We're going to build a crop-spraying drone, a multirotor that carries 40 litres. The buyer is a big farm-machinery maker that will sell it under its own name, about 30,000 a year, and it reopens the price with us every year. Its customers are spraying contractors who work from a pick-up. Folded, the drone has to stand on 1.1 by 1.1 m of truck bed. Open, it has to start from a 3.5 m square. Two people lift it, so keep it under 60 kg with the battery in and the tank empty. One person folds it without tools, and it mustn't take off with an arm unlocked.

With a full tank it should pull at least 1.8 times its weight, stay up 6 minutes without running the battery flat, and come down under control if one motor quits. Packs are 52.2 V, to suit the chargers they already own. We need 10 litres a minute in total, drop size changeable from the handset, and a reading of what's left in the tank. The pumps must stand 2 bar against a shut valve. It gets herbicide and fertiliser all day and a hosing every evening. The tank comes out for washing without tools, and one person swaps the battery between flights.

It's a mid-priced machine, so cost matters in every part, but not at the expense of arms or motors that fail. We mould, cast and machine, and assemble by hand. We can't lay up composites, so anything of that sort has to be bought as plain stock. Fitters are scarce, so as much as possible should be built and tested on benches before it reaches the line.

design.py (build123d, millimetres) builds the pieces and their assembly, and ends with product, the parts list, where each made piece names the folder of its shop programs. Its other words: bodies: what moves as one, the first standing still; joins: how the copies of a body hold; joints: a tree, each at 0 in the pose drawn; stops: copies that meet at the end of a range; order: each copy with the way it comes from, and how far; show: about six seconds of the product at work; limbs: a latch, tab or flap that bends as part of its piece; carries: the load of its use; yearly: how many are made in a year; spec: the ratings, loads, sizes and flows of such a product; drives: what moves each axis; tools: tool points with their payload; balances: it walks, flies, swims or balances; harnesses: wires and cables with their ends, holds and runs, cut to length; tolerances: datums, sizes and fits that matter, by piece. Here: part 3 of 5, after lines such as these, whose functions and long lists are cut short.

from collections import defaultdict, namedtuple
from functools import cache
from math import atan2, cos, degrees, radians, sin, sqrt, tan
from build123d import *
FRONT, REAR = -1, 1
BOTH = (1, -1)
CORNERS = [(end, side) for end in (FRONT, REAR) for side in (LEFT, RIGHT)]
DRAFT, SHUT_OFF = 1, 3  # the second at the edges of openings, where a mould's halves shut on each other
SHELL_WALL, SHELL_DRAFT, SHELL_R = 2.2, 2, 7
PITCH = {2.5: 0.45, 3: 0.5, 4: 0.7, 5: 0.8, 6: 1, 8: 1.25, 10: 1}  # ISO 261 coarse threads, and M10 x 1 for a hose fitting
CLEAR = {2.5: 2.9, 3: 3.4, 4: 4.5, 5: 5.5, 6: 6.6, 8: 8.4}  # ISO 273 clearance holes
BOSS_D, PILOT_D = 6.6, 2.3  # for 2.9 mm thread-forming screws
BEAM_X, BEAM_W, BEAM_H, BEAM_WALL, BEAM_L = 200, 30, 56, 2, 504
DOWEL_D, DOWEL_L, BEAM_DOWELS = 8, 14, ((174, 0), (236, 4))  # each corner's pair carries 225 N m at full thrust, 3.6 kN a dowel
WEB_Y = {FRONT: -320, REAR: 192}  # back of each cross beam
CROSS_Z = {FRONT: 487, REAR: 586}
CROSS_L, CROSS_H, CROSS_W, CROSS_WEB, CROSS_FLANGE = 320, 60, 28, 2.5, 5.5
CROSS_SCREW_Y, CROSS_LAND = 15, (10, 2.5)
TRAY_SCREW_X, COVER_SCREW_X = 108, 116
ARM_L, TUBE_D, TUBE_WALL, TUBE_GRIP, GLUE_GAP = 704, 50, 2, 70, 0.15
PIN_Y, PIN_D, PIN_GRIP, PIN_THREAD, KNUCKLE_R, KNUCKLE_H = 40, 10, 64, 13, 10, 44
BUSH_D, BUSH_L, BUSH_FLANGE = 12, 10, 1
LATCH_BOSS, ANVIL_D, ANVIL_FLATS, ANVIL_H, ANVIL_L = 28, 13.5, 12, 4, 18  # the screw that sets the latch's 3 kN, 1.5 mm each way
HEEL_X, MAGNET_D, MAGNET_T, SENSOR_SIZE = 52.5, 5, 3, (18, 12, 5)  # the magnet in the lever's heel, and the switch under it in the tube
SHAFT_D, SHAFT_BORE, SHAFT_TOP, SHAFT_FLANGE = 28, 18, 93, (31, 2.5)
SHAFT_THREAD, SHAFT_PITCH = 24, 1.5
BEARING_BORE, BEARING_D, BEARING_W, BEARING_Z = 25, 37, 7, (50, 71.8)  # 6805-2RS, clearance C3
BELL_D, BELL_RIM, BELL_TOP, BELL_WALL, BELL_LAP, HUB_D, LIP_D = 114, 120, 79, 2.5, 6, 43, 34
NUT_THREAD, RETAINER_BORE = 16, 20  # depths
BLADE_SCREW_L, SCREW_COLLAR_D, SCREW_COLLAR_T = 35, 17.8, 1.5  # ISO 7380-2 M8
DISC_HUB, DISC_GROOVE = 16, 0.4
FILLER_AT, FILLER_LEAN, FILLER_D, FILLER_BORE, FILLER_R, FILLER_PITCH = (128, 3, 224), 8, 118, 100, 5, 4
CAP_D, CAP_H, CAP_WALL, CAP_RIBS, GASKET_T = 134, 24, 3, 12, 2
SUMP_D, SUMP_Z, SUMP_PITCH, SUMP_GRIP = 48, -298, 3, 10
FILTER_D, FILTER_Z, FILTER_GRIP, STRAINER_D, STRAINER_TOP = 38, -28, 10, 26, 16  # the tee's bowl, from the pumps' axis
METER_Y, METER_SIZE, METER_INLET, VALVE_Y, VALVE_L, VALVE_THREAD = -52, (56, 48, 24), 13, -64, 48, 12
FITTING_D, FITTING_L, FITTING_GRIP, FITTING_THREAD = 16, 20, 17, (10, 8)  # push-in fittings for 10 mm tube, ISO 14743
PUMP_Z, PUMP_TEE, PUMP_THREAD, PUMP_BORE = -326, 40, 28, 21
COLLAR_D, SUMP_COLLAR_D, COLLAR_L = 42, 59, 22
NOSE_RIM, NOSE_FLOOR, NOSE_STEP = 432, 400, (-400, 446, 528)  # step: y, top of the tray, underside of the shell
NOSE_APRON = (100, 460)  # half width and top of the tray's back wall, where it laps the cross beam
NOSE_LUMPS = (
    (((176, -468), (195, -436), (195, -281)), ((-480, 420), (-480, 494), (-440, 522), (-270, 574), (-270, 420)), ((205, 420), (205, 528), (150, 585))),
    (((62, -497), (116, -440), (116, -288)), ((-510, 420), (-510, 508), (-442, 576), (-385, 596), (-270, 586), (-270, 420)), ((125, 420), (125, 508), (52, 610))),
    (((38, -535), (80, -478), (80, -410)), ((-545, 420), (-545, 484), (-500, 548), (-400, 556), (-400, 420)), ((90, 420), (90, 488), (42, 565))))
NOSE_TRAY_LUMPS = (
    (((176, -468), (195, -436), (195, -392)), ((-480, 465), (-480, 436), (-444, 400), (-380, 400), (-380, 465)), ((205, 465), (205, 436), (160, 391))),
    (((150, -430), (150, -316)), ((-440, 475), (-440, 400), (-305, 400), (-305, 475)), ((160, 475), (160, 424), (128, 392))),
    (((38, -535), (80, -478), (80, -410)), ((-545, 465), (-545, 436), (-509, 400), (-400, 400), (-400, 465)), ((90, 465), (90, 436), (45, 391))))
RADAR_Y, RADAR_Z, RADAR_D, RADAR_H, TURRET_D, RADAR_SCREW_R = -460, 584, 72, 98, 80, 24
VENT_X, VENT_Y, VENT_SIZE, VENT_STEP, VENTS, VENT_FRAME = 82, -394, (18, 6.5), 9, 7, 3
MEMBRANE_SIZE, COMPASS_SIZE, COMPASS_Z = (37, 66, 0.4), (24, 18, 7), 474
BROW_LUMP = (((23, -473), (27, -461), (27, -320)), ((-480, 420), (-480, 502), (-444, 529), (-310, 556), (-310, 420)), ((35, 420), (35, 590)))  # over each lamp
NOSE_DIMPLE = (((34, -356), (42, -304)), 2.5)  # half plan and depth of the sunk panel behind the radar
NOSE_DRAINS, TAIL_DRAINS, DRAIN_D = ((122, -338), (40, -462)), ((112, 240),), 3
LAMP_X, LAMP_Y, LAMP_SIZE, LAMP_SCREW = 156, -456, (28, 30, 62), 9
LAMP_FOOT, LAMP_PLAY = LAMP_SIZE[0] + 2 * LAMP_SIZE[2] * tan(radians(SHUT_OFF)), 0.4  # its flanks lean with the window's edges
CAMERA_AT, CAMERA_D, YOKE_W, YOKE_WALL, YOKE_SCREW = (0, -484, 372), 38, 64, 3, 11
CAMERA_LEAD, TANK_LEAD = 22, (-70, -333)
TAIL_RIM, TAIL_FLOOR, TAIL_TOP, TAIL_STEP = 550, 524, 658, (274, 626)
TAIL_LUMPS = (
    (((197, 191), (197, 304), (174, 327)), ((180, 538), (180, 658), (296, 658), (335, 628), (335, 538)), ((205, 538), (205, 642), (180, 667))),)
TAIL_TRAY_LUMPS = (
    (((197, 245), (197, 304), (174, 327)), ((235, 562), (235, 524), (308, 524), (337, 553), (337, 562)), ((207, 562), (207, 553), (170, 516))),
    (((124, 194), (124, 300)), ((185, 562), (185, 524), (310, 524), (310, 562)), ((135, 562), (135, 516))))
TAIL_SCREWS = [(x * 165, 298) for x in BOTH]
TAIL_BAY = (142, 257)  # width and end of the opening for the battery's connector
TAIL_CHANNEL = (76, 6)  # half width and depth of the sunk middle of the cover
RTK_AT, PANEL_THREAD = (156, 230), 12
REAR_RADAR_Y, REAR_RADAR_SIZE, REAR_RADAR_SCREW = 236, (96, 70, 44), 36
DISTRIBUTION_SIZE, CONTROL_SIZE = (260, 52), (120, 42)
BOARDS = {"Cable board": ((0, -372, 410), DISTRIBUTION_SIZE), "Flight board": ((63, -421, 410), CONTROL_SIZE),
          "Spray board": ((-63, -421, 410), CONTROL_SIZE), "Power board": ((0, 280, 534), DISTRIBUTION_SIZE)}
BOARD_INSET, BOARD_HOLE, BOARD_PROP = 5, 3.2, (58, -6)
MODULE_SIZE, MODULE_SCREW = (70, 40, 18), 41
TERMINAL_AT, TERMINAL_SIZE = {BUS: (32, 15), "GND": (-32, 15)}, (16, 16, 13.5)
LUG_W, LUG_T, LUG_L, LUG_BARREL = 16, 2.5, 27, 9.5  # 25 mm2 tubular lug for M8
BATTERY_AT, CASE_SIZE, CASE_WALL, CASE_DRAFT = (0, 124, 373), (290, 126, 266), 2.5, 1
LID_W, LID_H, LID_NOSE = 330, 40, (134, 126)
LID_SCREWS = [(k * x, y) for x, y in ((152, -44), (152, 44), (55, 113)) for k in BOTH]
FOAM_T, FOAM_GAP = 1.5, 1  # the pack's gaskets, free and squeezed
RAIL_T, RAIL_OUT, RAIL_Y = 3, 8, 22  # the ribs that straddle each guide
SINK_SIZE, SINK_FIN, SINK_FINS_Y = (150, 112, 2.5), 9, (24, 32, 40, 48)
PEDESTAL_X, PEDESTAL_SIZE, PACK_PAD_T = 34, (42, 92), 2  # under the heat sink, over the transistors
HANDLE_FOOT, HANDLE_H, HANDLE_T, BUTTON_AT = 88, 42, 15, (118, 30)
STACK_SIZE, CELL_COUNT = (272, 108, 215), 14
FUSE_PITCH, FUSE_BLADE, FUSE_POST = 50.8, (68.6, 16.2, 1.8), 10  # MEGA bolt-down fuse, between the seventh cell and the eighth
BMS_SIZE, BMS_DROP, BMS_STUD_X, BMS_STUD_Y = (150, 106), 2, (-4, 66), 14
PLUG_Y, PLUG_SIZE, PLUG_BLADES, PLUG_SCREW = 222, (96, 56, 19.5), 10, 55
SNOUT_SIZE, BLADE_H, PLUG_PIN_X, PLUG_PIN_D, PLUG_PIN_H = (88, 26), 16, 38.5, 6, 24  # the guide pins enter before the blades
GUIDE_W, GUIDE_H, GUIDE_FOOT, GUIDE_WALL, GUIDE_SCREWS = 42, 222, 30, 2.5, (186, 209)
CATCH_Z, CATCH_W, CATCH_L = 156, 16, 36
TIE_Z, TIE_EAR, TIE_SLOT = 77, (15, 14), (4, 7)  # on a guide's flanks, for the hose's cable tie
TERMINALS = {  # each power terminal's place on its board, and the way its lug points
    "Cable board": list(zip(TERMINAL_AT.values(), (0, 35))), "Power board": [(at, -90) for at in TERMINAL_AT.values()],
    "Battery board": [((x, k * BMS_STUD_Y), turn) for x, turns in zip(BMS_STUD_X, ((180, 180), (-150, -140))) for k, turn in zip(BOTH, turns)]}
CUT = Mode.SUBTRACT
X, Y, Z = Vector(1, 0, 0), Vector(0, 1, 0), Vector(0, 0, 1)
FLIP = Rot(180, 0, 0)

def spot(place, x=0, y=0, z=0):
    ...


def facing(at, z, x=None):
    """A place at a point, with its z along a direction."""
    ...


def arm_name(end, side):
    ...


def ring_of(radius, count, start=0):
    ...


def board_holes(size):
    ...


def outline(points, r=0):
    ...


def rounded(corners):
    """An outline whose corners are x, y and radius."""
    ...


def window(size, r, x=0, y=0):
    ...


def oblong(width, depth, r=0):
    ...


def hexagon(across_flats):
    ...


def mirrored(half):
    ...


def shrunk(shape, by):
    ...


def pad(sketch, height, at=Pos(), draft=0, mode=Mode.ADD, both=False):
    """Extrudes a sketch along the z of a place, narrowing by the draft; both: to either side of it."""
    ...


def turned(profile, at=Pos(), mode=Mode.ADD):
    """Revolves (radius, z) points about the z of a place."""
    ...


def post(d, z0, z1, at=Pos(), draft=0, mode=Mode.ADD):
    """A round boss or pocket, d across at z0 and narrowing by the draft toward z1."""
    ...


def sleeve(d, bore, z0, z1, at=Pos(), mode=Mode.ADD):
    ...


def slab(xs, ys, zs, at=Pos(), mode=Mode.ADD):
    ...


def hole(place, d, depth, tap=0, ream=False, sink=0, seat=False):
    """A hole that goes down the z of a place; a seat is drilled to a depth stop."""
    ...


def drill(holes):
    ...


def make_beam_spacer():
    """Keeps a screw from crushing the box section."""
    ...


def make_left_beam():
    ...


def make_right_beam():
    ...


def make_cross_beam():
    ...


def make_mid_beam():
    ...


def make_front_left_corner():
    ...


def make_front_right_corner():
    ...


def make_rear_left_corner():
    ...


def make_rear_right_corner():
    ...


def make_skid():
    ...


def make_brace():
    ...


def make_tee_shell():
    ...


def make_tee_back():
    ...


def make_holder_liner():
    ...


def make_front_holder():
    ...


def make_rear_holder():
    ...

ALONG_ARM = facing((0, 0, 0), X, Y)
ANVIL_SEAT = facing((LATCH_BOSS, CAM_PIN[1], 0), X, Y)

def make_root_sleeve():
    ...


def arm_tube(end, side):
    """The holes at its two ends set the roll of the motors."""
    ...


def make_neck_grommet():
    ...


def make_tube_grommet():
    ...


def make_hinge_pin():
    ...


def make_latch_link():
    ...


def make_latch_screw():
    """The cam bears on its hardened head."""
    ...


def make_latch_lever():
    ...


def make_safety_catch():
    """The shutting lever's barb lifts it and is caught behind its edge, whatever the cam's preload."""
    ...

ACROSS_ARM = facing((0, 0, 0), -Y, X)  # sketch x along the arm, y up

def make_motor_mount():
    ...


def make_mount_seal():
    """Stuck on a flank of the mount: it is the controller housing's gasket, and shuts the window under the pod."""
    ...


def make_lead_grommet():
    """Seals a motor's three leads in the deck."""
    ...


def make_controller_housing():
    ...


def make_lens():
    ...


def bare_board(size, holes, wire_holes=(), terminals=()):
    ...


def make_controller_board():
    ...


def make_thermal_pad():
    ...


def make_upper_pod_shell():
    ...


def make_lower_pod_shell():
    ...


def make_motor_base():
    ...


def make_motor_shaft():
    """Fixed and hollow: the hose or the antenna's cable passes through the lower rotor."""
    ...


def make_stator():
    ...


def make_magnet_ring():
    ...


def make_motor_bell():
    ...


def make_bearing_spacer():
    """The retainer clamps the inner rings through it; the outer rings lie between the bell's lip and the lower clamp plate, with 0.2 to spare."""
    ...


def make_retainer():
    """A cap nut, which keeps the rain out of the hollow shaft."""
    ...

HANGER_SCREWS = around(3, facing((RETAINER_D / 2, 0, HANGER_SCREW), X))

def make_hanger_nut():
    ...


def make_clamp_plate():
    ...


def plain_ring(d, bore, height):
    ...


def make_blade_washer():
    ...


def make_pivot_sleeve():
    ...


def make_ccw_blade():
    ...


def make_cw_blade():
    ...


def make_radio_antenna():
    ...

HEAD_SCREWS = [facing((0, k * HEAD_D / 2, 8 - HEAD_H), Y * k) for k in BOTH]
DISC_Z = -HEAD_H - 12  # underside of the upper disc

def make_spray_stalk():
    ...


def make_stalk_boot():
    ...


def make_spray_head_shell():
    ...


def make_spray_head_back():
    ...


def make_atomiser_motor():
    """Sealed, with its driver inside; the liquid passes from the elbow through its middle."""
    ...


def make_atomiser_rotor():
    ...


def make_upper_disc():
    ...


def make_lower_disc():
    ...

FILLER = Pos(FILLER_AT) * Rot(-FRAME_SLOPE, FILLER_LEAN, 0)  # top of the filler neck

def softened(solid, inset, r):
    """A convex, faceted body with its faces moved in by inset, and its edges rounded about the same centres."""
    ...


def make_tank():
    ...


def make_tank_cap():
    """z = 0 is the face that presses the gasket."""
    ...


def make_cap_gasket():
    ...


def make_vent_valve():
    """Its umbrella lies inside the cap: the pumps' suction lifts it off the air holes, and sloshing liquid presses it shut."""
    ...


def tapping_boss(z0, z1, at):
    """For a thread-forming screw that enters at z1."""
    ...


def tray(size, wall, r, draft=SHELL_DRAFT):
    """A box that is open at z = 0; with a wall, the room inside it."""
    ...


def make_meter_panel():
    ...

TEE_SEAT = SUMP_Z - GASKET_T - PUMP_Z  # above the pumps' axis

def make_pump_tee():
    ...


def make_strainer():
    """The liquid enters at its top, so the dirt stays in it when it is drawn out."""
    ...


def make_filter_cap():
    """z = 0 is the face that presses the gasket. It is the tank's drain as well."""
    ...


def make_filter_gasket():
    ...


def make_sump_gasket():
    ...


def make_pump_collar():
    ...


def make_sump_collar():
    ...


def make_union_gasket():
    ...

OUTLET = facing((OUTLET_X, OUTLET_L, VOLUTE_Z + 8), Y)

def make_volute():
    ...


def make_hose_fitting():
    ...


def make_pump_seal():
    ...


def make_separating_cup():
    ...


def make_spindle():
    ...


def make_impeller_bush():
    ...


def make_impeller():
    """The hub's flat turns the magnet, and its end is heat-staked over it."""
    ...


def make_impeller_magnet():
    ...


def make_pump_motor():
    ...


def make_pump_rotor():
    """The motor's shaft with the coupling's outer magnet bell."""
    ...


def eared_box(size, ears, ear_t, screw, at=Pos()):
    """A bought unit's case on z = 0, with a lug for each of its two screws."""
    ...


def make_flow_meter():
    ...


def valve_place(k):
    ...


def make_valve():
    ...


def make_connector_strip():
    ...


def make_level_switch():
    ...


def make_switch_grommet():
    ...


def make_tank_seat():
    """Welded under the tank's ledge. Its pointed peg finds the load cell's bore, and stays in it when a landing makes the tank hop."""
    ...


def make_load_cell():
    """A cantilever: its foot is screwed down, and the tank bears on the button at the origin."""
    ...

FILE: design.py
# ---------------------------------------------------------------- nose and tail

@cache
def lump(views, inset, rim, up):
    """A faceted body from its three views, drafted away from its rim."""
    plan, side, front = views
    start = side[0][1]
    with BuildPart() as part:
        wide = shrunk(outline(mirrored(plan)), -abs(rim - start) * tan(radians(SHELL_DRAFT)))
        pad(wide, 200, Pos(0, 0, start) * Rot(0, 90 - 90 * up, 0), SHELL_DRAFT)
        pad(outline(side), 300, ALONG_ARM, mode=Mode.INTERSECT, both=True)
        pad(outline(mirrored(front)), 600, ACROSS_ARM, mode=Mode.INTERSECT, both=True)
    return softened(part.part, inset, SHELL_R)


def well_room(wells, wall):
    """The wells that lead from the skin to each screw's seat, grown by a wall; a well is its place and its screw."""
    with BuildPart() as part:
        for seat, screw in wells:
            post(2 * screw + 1.8 + 1.7 * wall, SHELL_WALL - wall, 125, seat, -DRAFT)
    return part.part


def screw_wells(body, wells):
    add(well_room(wells, SHELL_WALL) & body)
    for seat, screw in wells:
        post(2 * screw + 1.8 + 1.7 * SHELL_WALL, 0, 6, seat, -DRAFT)
    add(well_room(wells, 0), mode=CUT)
    for seat, screw in wells:
        post(CLEAR[screw], 0, SHELL_WALL, seat, mode=CUT)


def flange_wells(end, x, up):
    return [(facing((k * x, WEB_Y[end] + end * CROSS_SCREW_Y, CROSS_Z[end] + up * CROSS_H / 2), Z * up), 4) for k in BOTH]


def nose_wells(up):
    lamps = [(facing((k * LAMP_X, LAMP_Y + LAMP_SCREW, NOSE_RIM + LAMP_SIZE[2] * (up > 0)), Z * up), 3) for k in BOTH]
    return flange_wells(FRONT, COVER_SCREW_X if up > 0 else TRAY_SCREW_X, up) + lamps


def tail_wells(up):
    return flange_wells(REAR, COVER_SCREW_X if up > 0 else TRAY_SCREW_X, up) + [(facing((*at, TAIL_RIM + 2), Z * up), 3) for at in TAIL_SCREWS]


LID_WELLS = [(Pos(at), 3) for at in LID_SCREWS]


def board_bosses(names, floor):
    for name in names:
        middle, size = BOARDS[name]
        for at in board_holes(size):
            tapping_boss(floor + SHELL_WALL - 0.6, middle[2], Pos(middle[:2]) * Pos(at))
        for k in BOTH if size == DISTRIBUTION_SIZE else ():
            tapping_boss(floor + SHELL_WALL - 0.6, middle[2], Pos(middle[:2]) * Pos(k * BOARD_PROP[0], BOARD_PROP[1]))


def sloped_place(view, first, u, across):
    """On the face that starts at a corner of a lump's side or front view, u along that view; z points out of the lump."""
    (u0, z0), (u1, z1) = view[first:first + 2]
    return Pos(across * u + Z * (z0 + (z1 - z0) * (u - u0) / (u1 - u0))) * facing((0, 0, 0), Z - across * ((z1 - z0) / (u1 - u0)), across.cross(Z))


def vent_place(side):
    return Pos(0, VENT_Y) * sloped_place(NOSE_LUMPS[1][2], 1, VENT_X, X * side)


@cache
def nose_body(inset):
    plan, depth = NOSE_DIMPLE
    with BuildPart() as part:
        for views in NOSE_LUMPS:
            add(lump(views, inset, NOSE_RIM, 1))
        mirror(add(Pos(LAMP_X, 0) * lump(BROW_LUMP, inset, NOSE_RIM, 1)), Plane.YZ)
        post(TURRET_D - 2 * inset, RADAR_Z - inset, 515, Pos(0, RADAR_Y), -6)
        pad(shrunk(outline(mirrored(plan), 5), -0.6 * inset), 8, sloped_place(NOSE_LUMPS[1][1], 3, 0, Y) * Pos(0, 0, -depth - inset), -30, CUT)
    return part.part


def nose_openings():
    """All that is cut off below the shell's stepped rim."""
    with BuildPart() as part:
        pad(outline([(-600, 300), (-200, 300), (-200, NOSE_STEP[2]), (NOSE_STEP[0], NOSE_STEP[2]), (NOSE_STEP[0] - 4, NOSE_RIM), (-600, NOSE_RIM)]), 260, ALONG_ARM, both=True)
        for k in BOTH:
            pad(oblong(LAMP_FOOT + 2 * LAMP_PLAY, 24), LAMP_SIZE[2] + LAMP_PLAY, Pos(k * LAMP_X, LAMP_Y - 15, NOSE_RIM), SHUT_OFF)
    return part.part


def make_nose_shell():
    with BuildPart() as part:
        add(nose_body(0))
        add(nose_body(SHELL_WALL), mode=CUT)
        add(nose_openings(), mode=CUT)
        screw_wells(nose_body(SHELL_WALL / 2), nose_wells(1))
        for k in BOTH:
            with BuildPart():
                pad(oblong(VENT_SIZE[0] + VENT_FRAME + 1, VENTS * VENT_STEP + 2 * VENT_FRAME, 2), 70, Pos(k * VENT_X, VENT_Y, NOSE_STEP[2]), DRAFT)
                slab((-50, 50), (-50, 50), (-1, 1), vent_place(k), Mode.INTERSECT)
        with BuildSketch(Plane.XY.offset(NOSE_STEP[2])):
            with Locations(*[(k * VENT_X, VENT_Y) for k in BOTH]):
                with GridLocations(0, VENT_STEP, 1, VENTS):
                    Rectangle(*VENT_SIZE)
            with Locations((0, RADAR_Y)):
                Circle(13)
                with PolarLocations(RADAR_SCREW_R, 3, 90):
                    Circle(CLEAR[4] / 2)
        extrude(amount=100, mode=CUT)
    return part.part


def make_vent_membrane():
    """Stuck behind a vent's bars: it passes air to the barometer, and no water."""
    length, width, thickness = MEMBRANE_SIZE
    with BuildPart() as part:
        pad(oblong(width, length, 3), thickness)
    return part.part


def make_compass():
    with BuildPart() as part:
        pad(oblong(*COMPASS_SIZE[:2], 2), COMPASS_SIZE[2])
    return part.part


def drains(places, floor):
    post(DRAIN_D, floor, floor + SHELL_WALL, [Pos(k * x, y) for x, y in places for k in BOTH], mode=CUT)


@cache
def tray_body(lumps, rim, inset):
    with BuildPart() as part:
        for views in lumps:
            add(lump(views, inset, rim, -1))
    return part.part


def nose_tray_openings():
    rise = NOSE_APRON[1] - NOSE_STEP[1]
    with BuildPart() as part:
        pad(outline([(-600, NOSE_RIM), (NOSE_STEP[0] + 10, NOSE_RIM), (NOSE_STEP[0] + 14, NOSE_STEP[1]), (-200, NOSE_STEP[1]), (-200, 600), (-600, 600)]), 260, ALONG_ARM, both=True)
        pad(oblong(2 * (NOSE_APRON[0] + 10), 30), rise, Pos(0, WEB_Y[FRONT] + 6, NOSE_STEP[1]), degrees(atan2(10, rise)), CUT)
    return part.part


def make_nose_tray():
    with BuildPart() as part:
        add(tray_body(NOSE_TRAY_LUMPS, NOSE_RIM, 0))
        add(tray_body(NOSE_TRAY_LUMPS, NOSE_RIM, SHELL_WALL), mode=CUT)
        add(nose_tray_openings(), mode=CUT)
        screw_wells(tray_body(NOSE_TRAY_LUMPS, NOSE_RIM, SHELL_WALL / 2), nose_wells(-1))
        board_bosses(("Cable board", "Flight board", "Spray board"), NOSE_FLOOR)
        drains(NOSE_DRAINS, NOSE_FLOOR)
        for k in BOTH:
            at = Pos(k * YOKE_SCREW, CAMERA_AT[1])
            post(BOSS_D, NOSE_FLOOR + 1, NOSE_FLOOR + 10, at, DRAFT)
            post(PILOT_D, NOSE_FLOOR, NOSE_FLOOR + 10, at, mode=CUT)
        post(12, NOSE_FLOOR, NOSE_FLOOR + SHELL_WALL, Pos(CAMERA_LEAD, CAMERA_AT[1]), mode=CUT)
        post(PANEL_THREAD + 0.3, NOSE_FLOOR, NOSE_FLOOR + SHELL_WALL, Pos(TANK_LEAD), mode=CUT)
    return part.part


def make_radar():
    with BuildPart() as part:
        turned([(0, 0), (RADAR_D / 2 + 2, 0), (RADAR_D / 2 + 2, 8), (RADAR_D / 2, 10), (RADAR_D / 2 - 1, RADAR_H), (0, RADAR_H)])
        fillet(part.edges().sort_by(Axis.Z)[-1], 6)
        signal_socket(FLIP * Pos(0, 0, 3))
        drill([hole(Pos(at) * FLIP, 4, 12, 10) for at in ring_of(RADAR_SCREW_R, 3, 90)])
    return part.part


def make_vision_module():
    """A stereo camera's eye above a spot lamp."""
    width, depth, height = LAMP_SIZE
    with BuildPart() as part:
        pad(outline(mirrored([(LAMP_FOOT / 2, 0), (width / 2, height)])), depth / 2, ACROSS_ARM, both=True)
        fillet(part.edges().group_by(Axis.Z)[1], 2)
        for z, d in ((16, 21), (46, 17)):
            turned([(0, 1.5), (d / 2 - 2, 0.5), (d / 2 - 1.5, 3), (d / 2, 3), (d / 2, -2), (0, -2)], facing((0, -depth / 2, z), -Y))
        drill([hole(Pos(0, LAMP_SCREW, height), 3, 10, 8), hole(Pos(0, LAMP_SCREW) * FLIP, 3, 10, 8)])
    return part.part


YOKE_DROP = NOSE_FLOOR - CAMERA_AT[2]
YOKE_PIVOTS = [facing((k * (YOKE_W / 2 - 0.25), 0, -YOKE_DROP), X * k) for k in BOTH]


def yoke_moulding():
    with BuildPart() as part:
        pad(oblong(YOKE_W, 44), YOKE_DROP + 13, FLIP, 0.55)
        pad(outline([(-20, 6), (-12, -YOKE_DROP - 12), (12, -YOKE_DROP - 12), (20, 6)], 5), YOKE_W, ALONG_ARM, mode=Mode.INTERSECT, both=True)
        pad(oblong(YOKE_W - 2 * YOKE_WALL + 0.4, 60), YOKE_DROP + 13 - YOKE_WALL, Pos(0, 0, -YOKE_DROP - 13), 0.55, CUT)
        for x, d in ((YOKE_SCREW, CLEAR[3]), (-YOKE_SCREW, CLEAR[3]), (CAMERA_LEAD, 10)):
            post(d, 0, -YOKE_WALL, Pos(x, 0), mode=CUT)
    return part.part


def yoke_holes():
    return [hole(p, CLEAR[4], YOKE_WALL + 1) for p in YOKE_PIVOTS]


def make_camera_yoke():
    with BuildPart() as part:
        add(yoke_moulding())
        drill(yoke_holes())
    return part.part


def make_tilt_motor():
    end = YOKE_W / 2 - YOKE_WALL
    with BuildPart() as part:
        turned([(0, -end), (9, -end), (12, 2 - end), (12, -19), (4, -19), (4, 19), (12, 19), (12, end - 2), (9, end), (0, end)], ALONG_ARM)
        drill([hole(facing((k * end, 0, 0), X * k), 4, 9, 8) for k in BOTH])
    return part.part


def make_camera():
    with BuildPart() as part:
        post(CAMERA_D, -18.8, 18.8, ALONG_ARM)
        fillet(part.edges().filter_by(GeomType.CIRCLE), 3)
        turned([(0, 10), (10, 10), (9, 20), (7.5, 20), (7, 19.2), (0, 19.8)], ACROSS_ARM)
        post(8.1, -20, 20, ALONG_ARM, mode=CUT)
    return part.part


AERIAL_SOCKETS = {k: facing((k * (MODULE_SIZE[0] / 2 + 4), -12, 11), X * k) for k in BOTH}
MODULE_SOCKETS = [Pos(x, 0, MODULE_SIZE[2] + 3) for x in (4, 22)]


def signal_socket(mouth):
    """JST GH, standing 3 high."""
    pad(oblong(9, 6.4), 4, mouth * FLIP)
    pad(oblong(7, 4.4), 3, mouth * FLIP, mode=CUT)


def make_tank_socket():
    """A sealed panel socket, its mouth downward."""
    with BuildPart() as part:
        turned([(6.1, -3), (9, -3), (9, 0), (PANEL_THREAD / 2, 0), (PANEL_THREAD / 2, 14), (0, 14), (0, -1), (6.1, -1)])
    return part.part


def make_radio_module():
    with BuildPart() as part:
        eared_box(MODULE_SIZE, [(k * MODULE_SCREW, 0) for k in BOTH], 3, 4)
        for k in range(-2, 3):
            slab((-30, -8), (6 * k - 1, 6 * k + 1), (1, MODULE_SIZE[2] + 3))
        post(6.3, 0, -6, list(AERIAL_SOCKETS.values()))  # SMA
        for at in MODULE_SOCKETS:
            signal_socket(at)
    return part.part


@cache
def tail_body(inset):
    half, floor = TAIL_CHANNEL[0] + 0.4 * inset, TAIL_TOP - TAIL_CHANNEL[1] - inset
    with BuildPart() as part:
        for views in TAIL_LUMPS:
            add(lump(views, inset, TAIL_RIM, 1))
        pad(outline(mirrored([(half, floor), (half + 30, floor + 30)]), 3 + inset), 400, ACROSS_ARM, mode=CUT, both=True)
    return part.part


def tail_openings():
    with BuildPart() as part:
        pad(outline([(100, 450), (400, 450), (400, TAIL_RIM), (TAIL_STEP[0] + 4, TAIL_RIM), TAIL_STEP, (100, TAIL_STEP[1])]), 260, ALONG_ARM, both=True)
        pad(oblong(TAIL_BAY[0], 200, 14), 46, Pos(0, TAIL_BAY[1] - 100, TAIL_STEP[1] - 1), SHUT_OFF)
    return part.part


def make_tail_cover():
    with BuildPart() as part:
        add(tail_body(0))
        add(tail_body(SHELL_WALL), mode=CUT)
        add(tail_openings(), mode=CUT)
        screw_wells(tail_body(SHELL_WALL / 2), tail_wells(1))
        for k in BOTH:
            post(PANEL_THREAD + 0.4, TAIL_TOP - SHELL_WALL, TAIL_TOP, Pos(k * RTK_AT[0], RTK_AT[1]), mode=CUT)
    return part.part


def make_tail_tray():
    with BuildPart() as part:
        add(tray_body(TAIL_TRAY_LUMPS, TAIL_RIM, 0))
        add(tray_body(TAIL_TRAY_LUMPS, TAIL_RIM, SHELL_WALL), mode=CUT)
        split(bisect_by=Plane.XY.offset(TAIL_RIM), keep=Keep.BOTTOM)
        screw_wells(tray_body(TAIL_TRAY_LUMPS, TAIL_RIM, SHELL_WALL / 2), tail_wells(-1))
        board_bosses(("Power board",), TAIL_FLOOR)
        drains(TAIL_DRAINS, TAIL_FLOOR)
        for at in TAIL_SCREWS:
            sleeve(9, PILOT_D, TAIL_RIM - 4, TAIL_RIM + 2, Pos(at))
        for x, d in ((REAR_RADAR_SCREW, CLEAR[4]), (-REAR_RADAR_SCREW, CLEAR[4]), (0, 20)):
            post(d, TAIL_FLOOR, TAIL_FLOOR + SHELL_WALL, Pos(x, REAR_RADAR_Y), mode=CUT)
    return part.part


def make_satellite_antenna():
    with BuildPart() as part:
        turned([(0, -16), (PANEL_THREAD / 2, -16), (PANEL_THREAD / 2, 0), (29, 0), (29, 6), (22, 14), (20, 42), (0, 42)])
        fillet(part.edges().sort_by(Axis.Z)[-1], 5)
    return part.part


def make_rear_radar():
    with BuildPart() as part:
        pad(oblong(*REAR_RADAR_SIZE[:2], 14), REAR_RADAR_SIZE[2], FLIP, 4)
        fillet(part.edges().group_by(Axis.Z)[0], 8)
        signal_socket(Pos(0, 0, 3))
        drill([hole(Pos(k * REAR_RADAR_SCREW, 0), 4, 12, 10) for k in BOTH])
    return part.part


def make_distribution_board():
    return bare_board(DISTRIBUTION_SIZE, board_holes(DISTRIBUTION_SIZE), terminals=TERMINALS["Power board"])


def make_control_board():
    return bare_board(CONTROL_SIZE, board_holes(CONTROL_SIZE))


# ---------------------------------------------------------------- battery

def case_body(inset):
    width, depth, height = CASE_SIZE
    with BuildPart() as part:
        pad(oblong(width - 2 * inset, depth - 2 * inset, 8 - inset), height - inset, Pos(0, 0, height) * FLIP, CASE_DRAFT)
        fillet(part.edges().group_by(Axis.Z)[0], 4 - inset)
    return part.part


def lid_plan():
    """Corners with their radii."""
    back, (nose, tip) = CASE_SIZE[1] / 2, LID_NOSE
    half = [(LID_W / 2, -back, 12), (LID_W / 2, back, 12), (nose / 2, back, 1), (nose / 2, tip, 12)]
    return [*half, *[(-x, y, r) for x, y, r in reversed(half)]]


SOCKET_Y, SOCKET_H = PLUG_Y - BATTERY_AT[1], 28
SNOUT_WINDOW = window([v + 0.6 for v in SNOUT_SIZE], 3, y=SOCKET_Y)
PEDESTAL_WINDOW = window([v + 3 for v in PEDESTAL_SIZE], 3, PEDESTAL_X)

BMS_SCREWS = [*board_holes(BMS_SIZE), *[(0, k * (BMS_SIZE[1] / 2 - BOARD_INSET)) for k in BOTH]]
FOAM_GASKETS = {  # outline, windows and the places of the screws' bosses
    "lid": (lid_plan(), [window([v - 10 for v in CASE_SIZE], 5), SNOUT_WINDOW], LID_SCREWS),
    "sink": (window(SINK_SIZE, 5), [PEDESTAL_WINDOW], BMS_SCREWS)}


def make_battery_case():
    """Its flange goes on as the floor of the lid's nose."""
    width, depth, height = CASE_SIZE
    rim = Pos(0, 0, height) * Rot(0, 180, 0)
    with BuildPart() as part:
        add(case_body(0))
        pad(rounded(lid_plan()), 3, rim, 3)
        for k in BOTH:
            rails = [facing((k * (width / 2 - 6), j * RAIL_Y, height / 2 + 2), X * k, Y) for j in BOTH]
            pad(oblong(RAIL_T, height - 6, 1.2), RAIL_OUT + 6, rails, DRAFT)
            lug = [(-2.4, -9), (-0.15, -3), (-0.15, -0.4), (-2.4, 1.45)]
            pad(outline([(k * (width / 2 + x), CATCH_Z + z) for x, z in lug]), CATCH_W / 2 - 1, ACROSS_ARM, both=True)
        for k in range(-3, 4):
            pad(oblong(16, depth + 2.4), height - 22, rim * Pos(36 * k, 0), CASE_DRAFT)
        add(case_body(CASE_WALL), mode=CUT)
        pad(rounded(SNOUT_WINDOW), 3, rim, DRAFT, CUT)
        for at in LID_SCREWS:
            post(BOSS_D, 0, 10, rim * Pos(at), DRAFT)
            post(BOSS_D, 0, -FOAM_GAP, rim * Pos(at), DRAFT)  # sets the gasket's squeeze
            post(PILOT_D, -FOAM_GAP, 8, rim * Pos(at), 0.5, CUT)
    return part.part


def foam_gasket(name):
    shape, windows, screws = FOAM_GASKETS[name]
    with BuildPart() as part:
        pad(rounded(shape), FOAM_T)
        for corners in windows:
            pad(rounded(corners), FOAM_T, mode=CUT)
        post(BOSS_D + 0.4, 0, FOAM_T, [Pos(at) for at in screws], mode=CUT)
    return part.part


def make_lid_gasket():
    return foam_gasket("lid")


def make_sink_gasket():
    return foam_gasket("sink")


PEDESTAL_H = FOAM_GAP + CASE_WALL + BMS_DROP - 0.8 * PACK_PAD_T


def sink_casting():
    """It sheds the pack switch's 27 W into the rotors' draught."""
    length, width, base = SINK_SIZE
    with BuildPart() as part:
        pad(oblong(length, width, 5), base, draft=DRAFT)
        pad(oblong(length - 10, 2.8, 1.2), SINK_FIN, [Pos(0, k * y, base) for y in SINK_FINS_Y for k in BOTH], 3)
        post(8, base, base + SINK_FIN + 0.5, [Pos(at) for at in BMS_SCREWS], 3)
        pad(oblong(*[v + 1 for v in PEDESTAL_SIZE], 2), PEDESTAL_H, Pos(PEDESTAL_X, 0) * FLIP, 3)
        for y, span in ((0, 2 * SINK_FINS_Y[0]), *[(k * (a + b) / 2, b - a) for a, b in zip(SINK_FINS_Y, SINK_FINS_Y[1:-1]) for k in BOTH]):
            pad(oblong(PEDESTAL_SIZE[0] - 5, span - 3.2, 1.5), PEDESTAL_H - 0.5, Pos(PEDESTAL_X, y, base) * FLIP, 5, CUT)
    return part.part


def sink_holes():
    return [hole(Pos(at) * FLIP, 3, 8.5, 6.5) for at in BMS_SCREWS]


def make_battery_board():
    return bare_board(BMS_SIZE, BMS_SCREWS, terminals=TERMINALS["Battery board"])


def make_heat_sink():
    with BuildPart() as part:
        add(sink_casting())
        drill(sink_holes())
    return part.part


def make_pack_pad():
    with BuildPart() as part:
        pad(oblong(*PEDESTAL_SIZE), PACK_PAD_T)  # squeezed by a fifth
    return part.part


@cache
def lid_body(inset):
    with BuildPart() as part:
        pad(oblong(LID_W - 2 * inset, CASE_SIZE[1] - 2 * inset, 12 - inset), LID_H - inset, draft=SHELL_DRAFT)
        pad(oblong(LID_NOSE[0] - 2 * inset, LID_NOSE[1] - 2 * inset, 12 - inset), LID_H - inset, Pos(0, LID_NOSE[1] / 2), SHELL_DRAFT)
        fillet(part.edges().group_by(Axis.Z)[-1], 4 - inset)
    return part.part


def make_battery_lid():
    ceiling = LID_H - CASE_WALL
    with BuildPart() as part:
        add(lid_body(0))
        add(lid_body(CASE_WALL), mode=CUT)
        screw_wells(lid_body(CASE_WALL / 2), LID_WELLS)
        ribs = [Pos(k * HANDLE_FOOT + j * 7, 0, ceiling + 0.5) * FLIP for k in BOTH for j in BOTH]  # carry the handle
        pad(oblong(1.9, CASE_SIZE[1] - 5.6), 11.5, ribs, 0.6)
        for at in BMS_SCREWS:
            post(BOSS_D, ceiling, ceiling - BMS_DROP, Pos(at), DRAFT)
            post(BOSS_D, LID_H, LID_H + FOAM_GAP, Pos(at), DRAFT)
            post(CLEAR[3], ceiling - BMS_DROP, LID_H + FOAM_GAP, Pos(at), mode=CUT)
        pad(rounded(PEDESTAL_WINDOW), CASE_WALL, Pos(0, 0, ceiling), mode=CUT)
        for k in BOTH:
            tapping_boss(ceiling + 0.6, SOCKET_H, Pos(k * PLUG_SCREW, SOCKET_Y))
            post(CLEAR[4], ceiling, LID_H, Pos(k * HANDLE_FOOT, 0), mode=CUT)
        post(12.2, ceiling, LID_H, Pos(BUTTON_AT), mode=CUT)
    return part.part


HANDLE_PILOTS = [facing((k * HANDLE_FOOT, 0, 0), Y) for k in BOTH]


def make_battery_handle():
    out, inner = HANDLE_FOOT + 11, HANDLE_FOOT - 11
    bow = outline([(out, 0), (out - 16, HANDLE_H), (16 - out, HANDLE_H), (-out, 0), (-inner, 0), (10 - inner, HANDLE_H - 13), (inner - 10, HANDLE_H - 13), (inner, 0)], 4)
    with BuildPart() as part:
        pad(bow, HANDLE_T / 2, draft=0.2)
        pad(shrunk(bow, CASE_WALL), HANDLE_T / 2, Pos(0, 0, CASE_WALL / 2), mode=CUT)
        for k in BOTH:
            slab((k * HANDLE_FOOT - 3.5, k * HANDLE_FOOT + 3.5), (1, 14), (0, 3.5))
        mirror(about=Plane.XY)
        post(2.9, 0, 12, HANDLE_PILOTS, 0.5, CUT)
    return part.part


def make_power_button():
    with BuildPart() as part:
        turned([(0, -18), (6, -18), (6, 0), (8, 0), (7, 2), (4.5, 2), (4.5, 3), (0, 3)])
    return part.part


FUSE_POSTS = [Pos(k * FUSE_PITCH / 2, 0, STACK_SIZE[2] + FUSE_POST) for k in BOTH]


def make_cell_stack():
    width, depth, height = STACK_SIZE
    with BuildPart() as part:
        with BuildSketch():
            with GridLocations(width / CELL_COUNT, 0, CELL_COUNT, 1):
                RectangleRounded(width / CELL_COUNT - 1, depth, 4)
            Rectangle(width - 10, depth - 12)
        extrude(amount=height)
        post(16, 0, -FUSE_POST, FUSE_POSTS)
        drill([hole(at, 8, 14, 12) for at in FUSE_POSTS])
    return part.part


def make_pack_fuse():
    with BuildPart() as part:
        pad(oblong(*FUSE_BLADE[:2], 3), FUSE_BLADE[2])
        pad(oblong(29.2, 19, 2), 5.35, Pos(0, 0, FUSE_BLADE[2] / 2), both=True)
        post(8.7, 0, FUSE_BLADE[2], [Pos(k * FUSE_PITCH / 2, 0) for k in BOTH], mode=CUT)
    return part.part


def blade_places(z):
    return [Pos(7 * (k - (PLUG_BLADES - 1) / 2), 0, z) * ALONG_ARM for k in range(PLUG_BLADES)]


def make_battery_connector():
    with BuildPart() as part:
        eared_box(PLUG_SIZE, [(k * PLUG_SCREW, WEB_Y[REAR] + CROSS_SCREW_Y - PLUG_Y) for k in BOTH], 4, 4)
        pad(outline(mirrored([(8, 0), (8, BLADE_H - 4), (5, BLADE_H)])), 0.8, blade_places(PLUG_SIZE[2]), both=True)
        turned([(0, 0), (PLUG_PIN_D / 2, 0), (PLUG_PIN_D / 2, PLUG_PIN_H - 6), (0.8, PLUG_PIN_H), (0, PLUG_PIN_H)], [Pos(k * PLUG_PIN_X, 0, PLUG_SIZE[2]) for k in BOTH])
    return part.part


def make_battery_socket():
    """z points down from the lid's bosses. Its shoulder lies on the lid's gasket, and sprung contacts stand in its slots."""
    mouth = SOCKET_H + FOAM_GAP + 3
    with BuildPart() as part:
        eared_box((PLUG_SIZE[0], 46, SOCKET_H), [(k * PLUG_SCREW, 0) for k in BOTH], 3, 3)
        pad(oblong(*SNOUT_SIZE, 3), mouth)
        pad(oblong(18, BLADE_H + 2), 1.2, blade_places(mouth - BLADE_H / 2), mode=CUT, both=True)
        drill([hole(Pos(k * PLUG_PIN_X, 0, mouth), PLUG_PIN_D + 0.4, PLUG_PIN_H, sink=1.5) for k in BOTH])
    return part.part


GUIDE_DEPTH = BEAM_X - BEAM_W / 2 - CASE_SIZE[0] / 2


def make_battery_guide():
    """z runs from the side beam toward the battery, y up from the ledge that the battery stands on."""
    top = GUIDE_DEPTH
    with BuildPart() as part:
        add(Pos(0, GUIDE_H / 2 - 10) * tray((GUIDE_W, GUIDE_H + 20, top), 0, 6, DRAFT))
        add(Pos(0, GUIDE_H / 2 - 10) * tray((GUIDE_W, GUIDE_H + 20, top), GUIDE_WALL, 6, DRAFT), mode=CUT)
        for y in (10, 65, 120, 168):
            pad(oblong(GUIDE_W - 4, 2.2), top - 12, Pos(0, y, top - 1) * FLIP, 0.6)
        pad(oblong(GUIDE_W - 6, 15, 3), GUIDE_FOOT, Pos(0, -7.5, top), 0.5)
        pad(oblong(GUIDE_W - 11, 10, 1), GUIDE_FOOT, Pos(0, -7.5, top - GUIDE_WALL), DRAFT, CUT)
        # a tongue whose barb snaps over the lug on the battery's case, and is ramped so that a firm pull frees it
        half, tip = CATCH_W / 2, CATCH_Z + 6
        slit = mirrored([(half + 2, tip + 2), (half + 2, tip - CATCH_L), (half, tip - CATCH_L), (half, tip)])
        pad(outline(slit), GUIDE_WALL, Pos(0, 0, top - GUIDE_WALL), mode=CUT)
        pad(outline([(CATCH_Z - 0.45, top), (CATCH_Z + 0.95, top + 1.7), (CATCH_Z + 2, top + 1.7), (tip, top)]), half, ALONG_ARM, both=True)
        for k in BOTH:
            pad(oblong(TIE_EAR[0] + 2, TIE_EAR[1], 1), GUIDE_WALL, Pos(k * (GUIDE_W + TIE_EAR[0] - 2) / 2, TIE_Z), DRAFT)
            pad(oblong(*TIE_SLOT, 0.5), GUIDE_WALL, Pos(k * (GUIDE_W + TIE_SLOT[0] + 2) / 2, TIE_Z), -DRAFT, CUT)
        for y in GUIDE_SCREWS:
            post(15, 0, top - 1, Pos(0, y), -DRAFT)
            post(11, 10, top, Pos(0, y), -DRAFT, CUT)
            post(3.8, 0, 10, Pos(0, y), mode=CUT)
    return part.part


# ---------------------------------------------------------------- standard and small bought parts

CAP_HEAD = {2.5: 4.5, 3: 5.5, 4: 7, 5: 8.5, 6: 10}
KEY = {2.5: 2, 3: 2.5, 4: 3, 5: 4, 6: 5}
BUTTON_HEAD = {3: 5.7, 4: 7.6, 5: 9.5, 8: 14}
BUTTON_KEY = {3: 2, 4: 2.5, 5: 3, 8: 5}
NUTS = {3: (5.5, 2.4, 4), 4: (7, 3.2, 5), 6: (10, 5.2, 7), 8: (13, 6.8, 9.2), 12: (18, 6, 6)}  # across flats, height of the hexagon, height


def shank(d, length):
    return [(0, -length), (0.38 * d, -length), (d / 2, 0.12 * d - length), (d / 2, 0)]


def cap_screw(d, length):
    r = CAP_HEAD[d] / 2
    with BuildPart() as part:
        turned([*shank(d, length), (r, 0), (r, 0.9 * d), (0.9 * r, d), (0, d)])
        pad(hexagon(KEY[d]), d, Pos(0, 0, 0.45 * d), mode=CUT)
    return part.part


def button_screw(d, length):
    r = BUTTON_HEAD[d] / 2
    with BuildPart() as part:
        turned([*shank(d, length), (r, 0), (r, 0.08 * d), (0.8 * d, 0.32 * d), (0.45 * d, 0.55 * d), (0, 0.55 * d)])
        pad(hexagon(BUTTON_KEY[d]), d, Pos(0, 0, 0.2 * d), mode=CUT)
    return part.part


def make_blade_screw():
    """Its collar reaches over the sleeve's spigot and bears on the clamp plate."""
    with BuildPart() as part:
        add(button_screw(8, BLADE_SCREW_L))
        post(SCREW_COLLAR_D, 0, SCREW_COLLAR_T)
    return part.part


def set_screw(d, length):
    with BuildPart() as part:
        turned([*shank(d, length), (0, 0)])
        pad(hexagon(d / 2), 0.4 * d, FLIP, mode=CUT)
    return part.part


def tapping_screw(d, length):
    with BuildPart() as part:
        turned([(0, -length), (0.1 * d, -length), (d / 2, 0.8 * d - length), (d / 2, 0), (0.95 * d, 0), (0.95 * d, 0.48 * d), (0.62 * d, 0.83 * d), (0, 0.83 * d)])
        for angle in (0, 90):
            pad(oblong(d, 0.22 * d), d, Pos(0, 0, 0.38 * d) * Rot(0, 0, angle), mode=CUT)
    return part.part


def nut(d, thin=0):
    flats, hexagon_h, height = (NUTS[d][0], thin, thin) if thin else NUTS[d]
    with BuildPart() as part:
        pad(hexagon(flats), hexagon_h)
        post(0.92 * flats, 0, height)
        post(d, 0, height, mode=CUT)
    return part.part


def rivet(d, grip):
    head = [(d / 2, 0), (0.87 * d, 0), (0.6 * d, 0.42 * d), (0, 0.6 * d)]
    with BuildPart() as part:
        turned([*[(r, -grip - z) for r, z in reversed(head)], *head])
    return part.part


def make_dowel():
    r = (DOWEL_D + 0.012) / 2  # m6
    with BuildPart() as part:
        turned([(0, 0), (r - 0.3, 0), (r, 1), (r, DOWEL_L - 1), (r - 0.3, DOWEL_L), (0, DOWEL_L)])
    return part.part


def make_hinge_bush():
    with BuildPart() as part:
        sleeve(BUSH_D + 0.04, PIN_D + 0.04, -BUSH_L, 0)
        sleeve(18, PIN_D + 0.04, 0, BUSH_FLANGE)
    return part.part


def make_inner_ring():
    return plain_ring(28.8, BEARING_BORE, BEARING_W)


def make_outer_ring():
    return plain_ring(BEARING_D, 29, BEARING_W)


def make_power_terminal():
    width, depth, height = TERMINAL_SIZE
    with BuildPart() as part:
        pad(oblong(width, depth), height)
        post(8, 1, height, mode=CUT)
    return part.part


def make_cable_lug():
    with BuildPart() as part:
        pad(rounded([(-8, -LUG_W / 2, 6), (10, -LUG_W / 2, 3), (15, -3, 1), (15, 3, 1), (10, LUG_W / 2, 3), (-8, LUG_W / 2, 6)]), LUG_T)
        post(LUG_BARREL, 12, LUG_L, Pos(0, 0, LUG_BARREL / 2 + 0.2) * ALONG_ARM)
        post(CLEAR[8], 0, LUG_T, mode=CUT)
    return part.part


def make_magnet():
    with BuildPart() as part:
        post(MAGNET_D, 0, MAGNET_T)
    return part.part


def make_arm_sensor():
    """Its back is curved to the arm tube's bore."""
    length, width, height = SENSOR_SIZE
    bore = TUBE_D - 2 * TUBE_WALL
    with BuildPart() as part:
        post(bore - 0.04, -length / 2, length / 2, ALONG_ARM)
        slab((-length, length), (-bore / 2, height - bore / 2), (-width / 2, width / 2), mode=Mode.INTERSECT)
    return part.part


# ---------------------------------------------------------------- list of pieces

PIECES, SHAPES = {}, {}
BLACK, DARK, GREY, WHITE = "#1b1d20 plastic", "#34383d plastic", "#a9b1b8 plastic", "#e6e6e0 plastic"
BLACK_METAL, DARK_METAL = "#1d1f22 paint", "#3a3e44 paint"
ALLOY, DIE_CAST, NYLON = "aluminium 6061-T6", "aluminium A380", "PA6-GF30"


def made(name, shape, material, finish, folder=None, threads=(), **words):
    PIECES[name] = {"folder": folder or name.lower().replace(" ", "_"), "material": material, "finish": finish, "threads": list(threads), **words}
    SHAPES[name] = cache(shape)


def bought(name, shape, article, **words):
    PIECES[name] = {"bought": article, **words}
    SHAPES[name] = cache(shape)


def unit(name, shape, article, grams, finish=BLACK, material="PC", **words):
    bought(name, shape, article, grams=grams, finish=finish, material=material, **words)


def thread(male, d, pitch, z0, z1, at=Pos()):
    return {"male": male, "d": d, "pitch": pitch, "from": spot(at, z=z0), "to": spot(at, z=z1)}


def tapped(d, depth, *places):
    return [thread(False, d, PITCH[d], 0, -depth, at) for at in places]


made("Left beam", make_left_beam, ALLOY, BLACK_METAL)
made("Right beam", make_right_beam, ALLOY, BLACK_METAL)
made("Beam spacer", make_beam_spacer, ALLOY, "aluminium")
made("Cross beam", make_cross_beam, ALLOY, BLACK_METAL)
made("Mid beam", make_mid_beam, ALLOY, BLACK_METAL)
made("Front left corner", make_front_left_corner, "aluminium A356", BLACK_METAL)
made("Front right corner", make_front_right_corner, "aluminium A356", BLACK_METAL)
made("Rear left corner", make_rear_left_corner, "aluminium A356", BLACK_METAL)
made("Rear right corner", make_rear_right_corner, "aluminium A356", BLACK_METAL)
made("Skid", make_skid, ALLOY, BLACK_METAL)
made("Brace", make_brace, ALLOY, BLACK_METAL)
made("Tee shell", make_tee_shell, NYLON, BLACK)
made("Tee back", make_tee_back, NYLON, BLACK)
made("Front holder", make_front_holder, NYLON, BLACK)
made("Rear holder", make_rear_holder, NYLON, BLACK)
made("Holder liner", make_holder_liner, "rubber EPDM", "black rubber")
made("Root sleeve", make_root_sleeve, DIE_CAST, BLACK_METAL, threads=tapped(8, ANVIL_L, ANVIL_SEAT))
made("Hinge pin", make_hinge_pin, "stainless steel 304", "stainless steel", threads=[thread(True, 8, PITCH[8], -PIN_GRIP, -PIN_GRIP - PIN_THREAD)])
made("Latch link", make_latch_link, "stainless steel 304", "stainless steel")
made("Latch lever", make_latch_lever, "stainless steel 420", "blackened steel")
made("Latch screw", make_latch_screw, "stainless steel 420", "blackened steel", threads=[thread(True, 8, PITCH[8], -PITCH[8], -ANVIL_L)])
made("Safety catch", make_safety_catch, "stainless spring steel 301", "blackened steel", flexible=True)
made("Neck grommet", make_neck_grommet, "rubber EPDM", "black rubber")
made("Tube grommet", make_tube_grommet, "rubber EPDM", "black rubber")
made("Motor mount", make_motor_mount, DIE_CAST, BLACK_METAL)
made("Mount seal", make_mount_seal, "rubber EPDM", "black rubber")
made("Lead grommet", make_lead_grommet, "rubber EPDM", "black rubber")
made("Controller housing", make_controller_housing, DIE_CAST, BLACK_METAL)
made("Controller board", make_controller_board, "FR4", "green plastic")
made("Red lens", make_lens, "PC", "#e0262c plastic", "lens")
made("Green lens", make_lens, "PC", "#22c070 plastic", "lens")
made("Upper pod shell", make_upper_pod_shell, "ASA", BLACK)
made("Lower pod shell", make_lower_pod_shell, "ASA", BLACK)
made("Motor base", make_motor_base, DIE_CAST, DARK_METAL)
made("Motor shaft", make_motor_shaft, "aluminium 7075-T6", "aluminium", threads=[thread(True, SHAFT_THREAD, SHAFT_PITCH, SHAFT_TOP, BELL_TOP + 2)])
made("Motor bell", make_motor_bell, DIE_CAST, DARK_METAL)
made("Bearing spacer", make_bearing_spacer, ALLOY, "aluminium")
made("Retainer", make_retainer, ALLOY, BLACK_METAL, threads=[thread(False, SHAFT_THREAD, SHAFT_PITCH, 0, NUT_THREAD)])
made("Hanger nut", make_hanger_nut, ALLOY, BLACK_METAL, threads=[thread(False, SHAFT_THREAD, SHAFT_PITCH, 0, NUT_THREAD), *tapped(5, 5, *HANGER_SCREWS)])
made("Clamp plate", make_clamp_plate, ALLOY, BLACK_METAL)
made("Blade washer", make_blade_washer, "PTFE", BLACK)
made("Pivot sleeve", make_pivot_sleeve, "aluminium 7075-T6", "aluminium")
made("CCW blade", make_ccw_blade, NYLON, BLACK)
made("CW blade", make_cw_blade, NYLON, BLACK)
made("Spray stalk", make_spray_stalk, ALLOY, BLACK_METAL)
made("Stalk boot", make_stalk_boot, "rubber EPDM", "black rubber")
made("Spray head shell", make_spray_head_shell, NYLON, BLACK)
made("Spray head back", make_spray_head_back, NYLON, BLACK)
made("Upper disc", make_upper_disc, "acetal (POM)", DARK, threads=tapped(8, DISC_HUB, Pos(0, 0, DISC_HUB)))
made("Lower disc", make_lower_disc, "acetal (POM)", DARK)
made("Tank", make_tank, "HDPE", WHITE,
     threads=[thread(True, FILLER_D, FILLER_PITCH, 0, GASKET_T - CAP_H, FILLER), thread(True, SUMP_D, SUMP_PITCH, SUMP_Z, SUMP_Z + SUMP_GRIP)])
made("Tank seat", make_tank_seat, "HDPE", WHITE)
made("Tank cap", make_tank_cap, "PP", BLACK, threads=[thread(False, FILLER_D, FILLER_PITCH, -CAP_H, -GASKET_T)])
made("Cap gasket", make_cap_gasket, "rubber EPDM", "black rubber")
made("Meter panel", make_meter_panel, "HDPE", WHITE)
made("Switch grommet", make_switch_grommet, "rubber EPDM", "black rubber")
made("Pump tee", make_pump_tee, "PP-GF30", BLACK,
     threads=[thread(True, SUMP_D, SUMP_PITCH, TEE_SEAT, TEE_SEAT - SUMP_GRIP), thread(True, FILTER_D, 2, FILTER_Z, FILTER_Z + FILTER_GRIP),
              *[thread(True, PUMP_THREAD, 2, k * PUMP_TEE, k * (PUMP_TEE - COLLAR_L / 2), ALONG_ARM) for k in BOTH]])
made("Sump gasket", make_sump_gasket, "rubber EPDM", "black rubber")
made("Filter cap", make_filter_cap, "PP-GF30", DARK, threads=[thread(False, FILTER_D, 2, GASKET_T + FILTER_GRIP, GASKET_T)])
made("Filter gasket", make_filter_gasket, "rubber EPDM", "black rubber")
made("Sump collar", make_sump_collar, "PP-GF30", DARK, threads=[thread(False, SUMP_D, SUMP_PITCH, -COLLAR_L / 2, COLLAR_L / 2)])
made("Pump collar", make_pump_collar, "PP-GF30", DARK, threads=[thread(False, PUMP_THREAD, 2, -COLLAR_L / 2, COLLAR_L / 2)])
made("Union gasket", make_union_gasket, "rubber EPDM", "black rubber")
made("Volute", make_volute, "PP-GF30", BLACK,
     threads=[thread(True, PUMP_THREAD, 2, PUMP_TEE + GASKET_T, PUMP_TEE + GASKET_T + COLLAR_L / 2), *tapped(*FITTING_THREAD, OUTLET)])
made("Pump seal", make_pump_seal, "rubber EPDM", "black rubber")
made("Separating cup", make_separating_cup, "PP-GF30", BLACK)
made("Impeller", make_impeller, "PP-GF30", WHITE, set=True)
made("Nose shell", make_nose_shell, "PC-ABS", GREY)
made("Nose tray", make_nose_tray, "PC-ABS", DARK)
made("Camera yoke", make_camera_yoke, NYLON, BLACK)
made("Tail cover", make_tail_cover, "PC-ABS", GREY)
made("Tail tray", make_tail_tray, "PC-ABS", DARK)
made("Cable board", make_distribution_board, "FR4", "green plastic")
made("Power board", make_distribution_board, "FR4", "green plastic")
made("Flight board", make_control_board, "FR4", "green plastic")
made("Spray board", make_control_board, "FR4", "green plastic")
made("Battery board", make_battery_board, "FR4", "green plastic")
made("Battery case", make_battery_case, "PC-ABS V0", "#55595e plastic")
made("Battery lid", make_battery_lid, "PC-ABS V0", DARK)
made("Lid gasket", make_lid_gasket, "foam", "black rubber")  # closed-cell EPDM, like the heat sink's
made("Sink gasket", make_sink_gasket, "foam", "black rubber")
made("Heat sink", make_heat_sink, DIE_CAST, BLACK_METAL)
made("Battery handle", make_battery_handle, NYLON, BLACK)
made("Battery guide", make_battery_guide, NYLON, BLACK)

MOTOR = "frameless outer-rotor brushless motor 100 x 33, 48 rpm/V, 52 V 4000 W"
PUMP_MOTOR = "brushless pump motor with driver and magnetic coupling, 52 V 90 W"
ATOMISER = "hollow-shaft brushless atomiser motor with driver, 52 V 250 W, with push-in elbow"
GIMBAL = "FPV camera with brushless tilt motor, 12 V 4 W"
unit("Stator", make_stator, MOTOR, 930, "copper", "electrical steel M270-35A")
unit("Magnet ring", make_magnet_ring, MOTOR, 380, DARK_METAL, "mild steel S235")
unit("Pump motor", make_pump_motor, PUMP_MOTOR, 170, BLACK_METAL, ALLOY)
unit("Pump rotor", make_pump_rotor, PUMP_MOTOR, 70, "steel", "mild steel S235")
unit("Impeller magnet", make_impeller_magnet, "encapsulated ferrite coupling magnet 22 x 13", 18, DARK, "PP")
unit("Spindle", make_spindle, "alumina pump spindle 5 mm with thrust head", 3, "white ceramic", "ceramic")
unit("Impeller bush", make_impeller_bush, "flanged carbon-graphite pump bush 5 x 8 x 28", 2, DARK, "graphite")
unit("Hose fitting", make_hose_fitting, "push-in fitting for 10 mm tube, M10 x 1 with face seal, 10 bar", 6, material="acetal (POM)",
     threads=[thread(True, FITTING_THREAD[0], PITCH[10], 0, -FITTING_THREAD[1])])
unit("Atomiser motor", make_atomiser_motor, ATOMISER, 190, BLACK_METAL, "stainless steel 316", threads=tapped(3, 10, *HEAD_SCREWS))
unit("Atomiser rotor", make_atomiser_rotor, ATOMISER, 20, "stainless steel", "stainless steel 316", threads=[thread(True, 8, PITCH[8], DISC_Z, DISC_Z + DISC_HUB)])
unit("Tilt motor", make_tilt_motor, GIMBAL, 35, BLACK_METAL, ALLOY, threads=tapped(4, 11, *[Pos(0, 0, YOKE_DROP) * p for p in YOKE_PIVOTS]))
unit("Camera", make_camera, GIMBAL, 40)
for at in CORNERS:
    unit(f"{arm_name(*at).capitalize()} arm tube", lambda at=at: arm_tube(*at), f"roll-wrapped carbon fibre tube 50 x 2, cut and drilled, {arm_name(*at)}",
         270, "#17191c plastic", "carbon fibre")
unit("Hinge bush", make_hinge_bush, "flanged fibre-reinforced polymer plain bearing 10 x 12 x 11, 80 MPa", 1, DARK, NYLON)
unit("Thermal pad", make_thermal_pad, "thermal gap pad 40 x 44 x 3, self-adhesive, 3 W/mK", 6, "grey rubber", "silicone")
unit("Pack pad", make_pack_pad, "thermal gap pad 42 x 92 x 2, self-adhesive, 3 W/mK", 18, "grey rubber", "silicone")
unit("Arm sensor", make_arm_sensor, "potted Hall switch 12 V with lead", 2)
unit("Compass", make_compass, "potted three-axis compass with CAN, 12 V 0.3 W, with lead", 5)
unit("Vent membrane", make_vent_membrane, "self-adhesive vent patch 66 x 37 on a polyester backer, IP67", 1, material="PET")
unit("Radio antenna", make_radio_antenna, "2.4 and 5.8 GHz stub antenna with coaxial lead", 25)
unit("Satellite antenna", make_satellite_antenna, "RTK helix antenna with coaxial lead", 45, GREY, threads=[thread(True, PANEL_THREAD, 1, 0, -16)])
unit("Radio module", make_radio_module, "video and control radio module 12 V 6 W", 75, DARK_METAL, ALLOY)
unit("RTK receiver", make_radio_module, "dual-antenna RTK receiver 12 V 2 W", 70, DARK_METAL, ALLOY)
unit("Radar", make_radar, "omnidirectional phased-array radar 12 V 12 W", 260, GREY, threads=tapped(4, 10, *[Pos(at) * FLIP for at in ring_of(RADAR_SCREW_R, 3, 90)]))
unit("Rear radar", make_rear_radar, "backward and downward radar 12 V 4 W", 130, DARK, threads=tapped(4, 10, *[Pos(k * REAR_RADAR_SCREW, 0) for k in BOTH]))
unit("Vision module", make_vision_module, "stereo camera eye with depth processor, coaxial link for frames and sync, and LED spot lamp 12 V 6 W", 45,
     threads=tapped(3, 8, Pos(0, LAMP_SCREW, LAMP_SIZE[2]), Pos(0, LAMP_SCREW) * FLIP))
unit("Load cell", make_load_cell, "cantilever load cell 50 kg", 55, "stainless steel", "stainless steel 420")
unit("Flow meter", make_flow_meter, "twin-channel electromagnetic flow meter with push-in inlets, 12 V, 12 L/min", 120, material="PP",
     threads=[thread(False, VALVE_THREAD, 1.5, 0, -VALVE_THREAD, valve_place(k)) for k in BOTH])
unit("Valve", make_valve, "screw-in solenoid shut-off valve with face seal and push-in outlet, 12 V 4 W", 55, material="PP",
     threads=[thread(True, VALVE_THREAD, 1.5, 0, 0.5 - VALVE_THREAD)])
unit("Connector strip", make_connector_strip, "potted six-way distributor with differently coded M8 and M5 sockets and trunk lead", 60)
unit("Tank socket", make_tank_socket, "sealed eight-way push-pull panel socket with leads", 6, threads=[thread(True, PANEL_THREAD, 1, 0, 14)])
unit("Level switch", make_level_switch, "float switch with 12 mm stem", 15, material="PP")
unit("Strainer", make_strainer, "thimble strainer 26 x 46, 0.35 mm mesh", 12, "stainless steel", "stainless steel 316")
unit("Vent valve", make_vent_valve, "push-in umbrella vent valve", 3, "black rubber", "silicone")
unit("Cell stack", make_cell_stack, "14 lithium pouch cells in series, 52.2 V 30 Ah, with thermistor and mid-pack fuse posts", 10300, "aluminium", ALLOY,
     threads=tapped(8, 12, *FUSE_POSTS))
unit("Pack fuse", make_pack_fuse, "MEGA bolt-down fuse 70 V 400 A", 14, "steel", "copper")
unit("Battery connector", make_battery_connector, "floating blade connector 80 V 400 A with guide pins and leads, aircraft side", 190, material="PBT-GF30 V0")
unit("Battery socket", make_battery_socket, "potted blade socket 80 V 400 A with leads, battery side", 150, material="PBT-GF30 V0")
unit("Power terminal", make_power_terminal, "board terminal M8 with 36 pins, 300 A", 22, "steel", "brass", threads=tapped(8, TERMINAL_SIZE[2] - 1, Pos(0, 0, TERMINAL_SIZE[2])))
unit("Cable lug", make_cable_lug, "tinned tubular cable lug 25 mm2, M8, with heat-shrunk barrel", 11, "steel", "copper")
unit("Power button", make_power_button, "sealed panel push button 12 mm with leads", 5, threads=[thread(True, PANEL_THREAD, 1, 0, -12)])
bought("Magnet", make_magnet, f"MAGNET {MAGNET_D}x{MAGNET_T}")
bought("Dowel", make_dowel, f"ISO2338 {DOWEL_D}x{DOWEL_L}", finish="stainless steel")
bought("Bearing inner ring", make_inner_ring, "BEARING 6805")
bought("Bearing outer ring", make_outer_ring, "BEARING 6805")
bought("Locknut M3", lambda: nut(3), "ISO10511 M3")
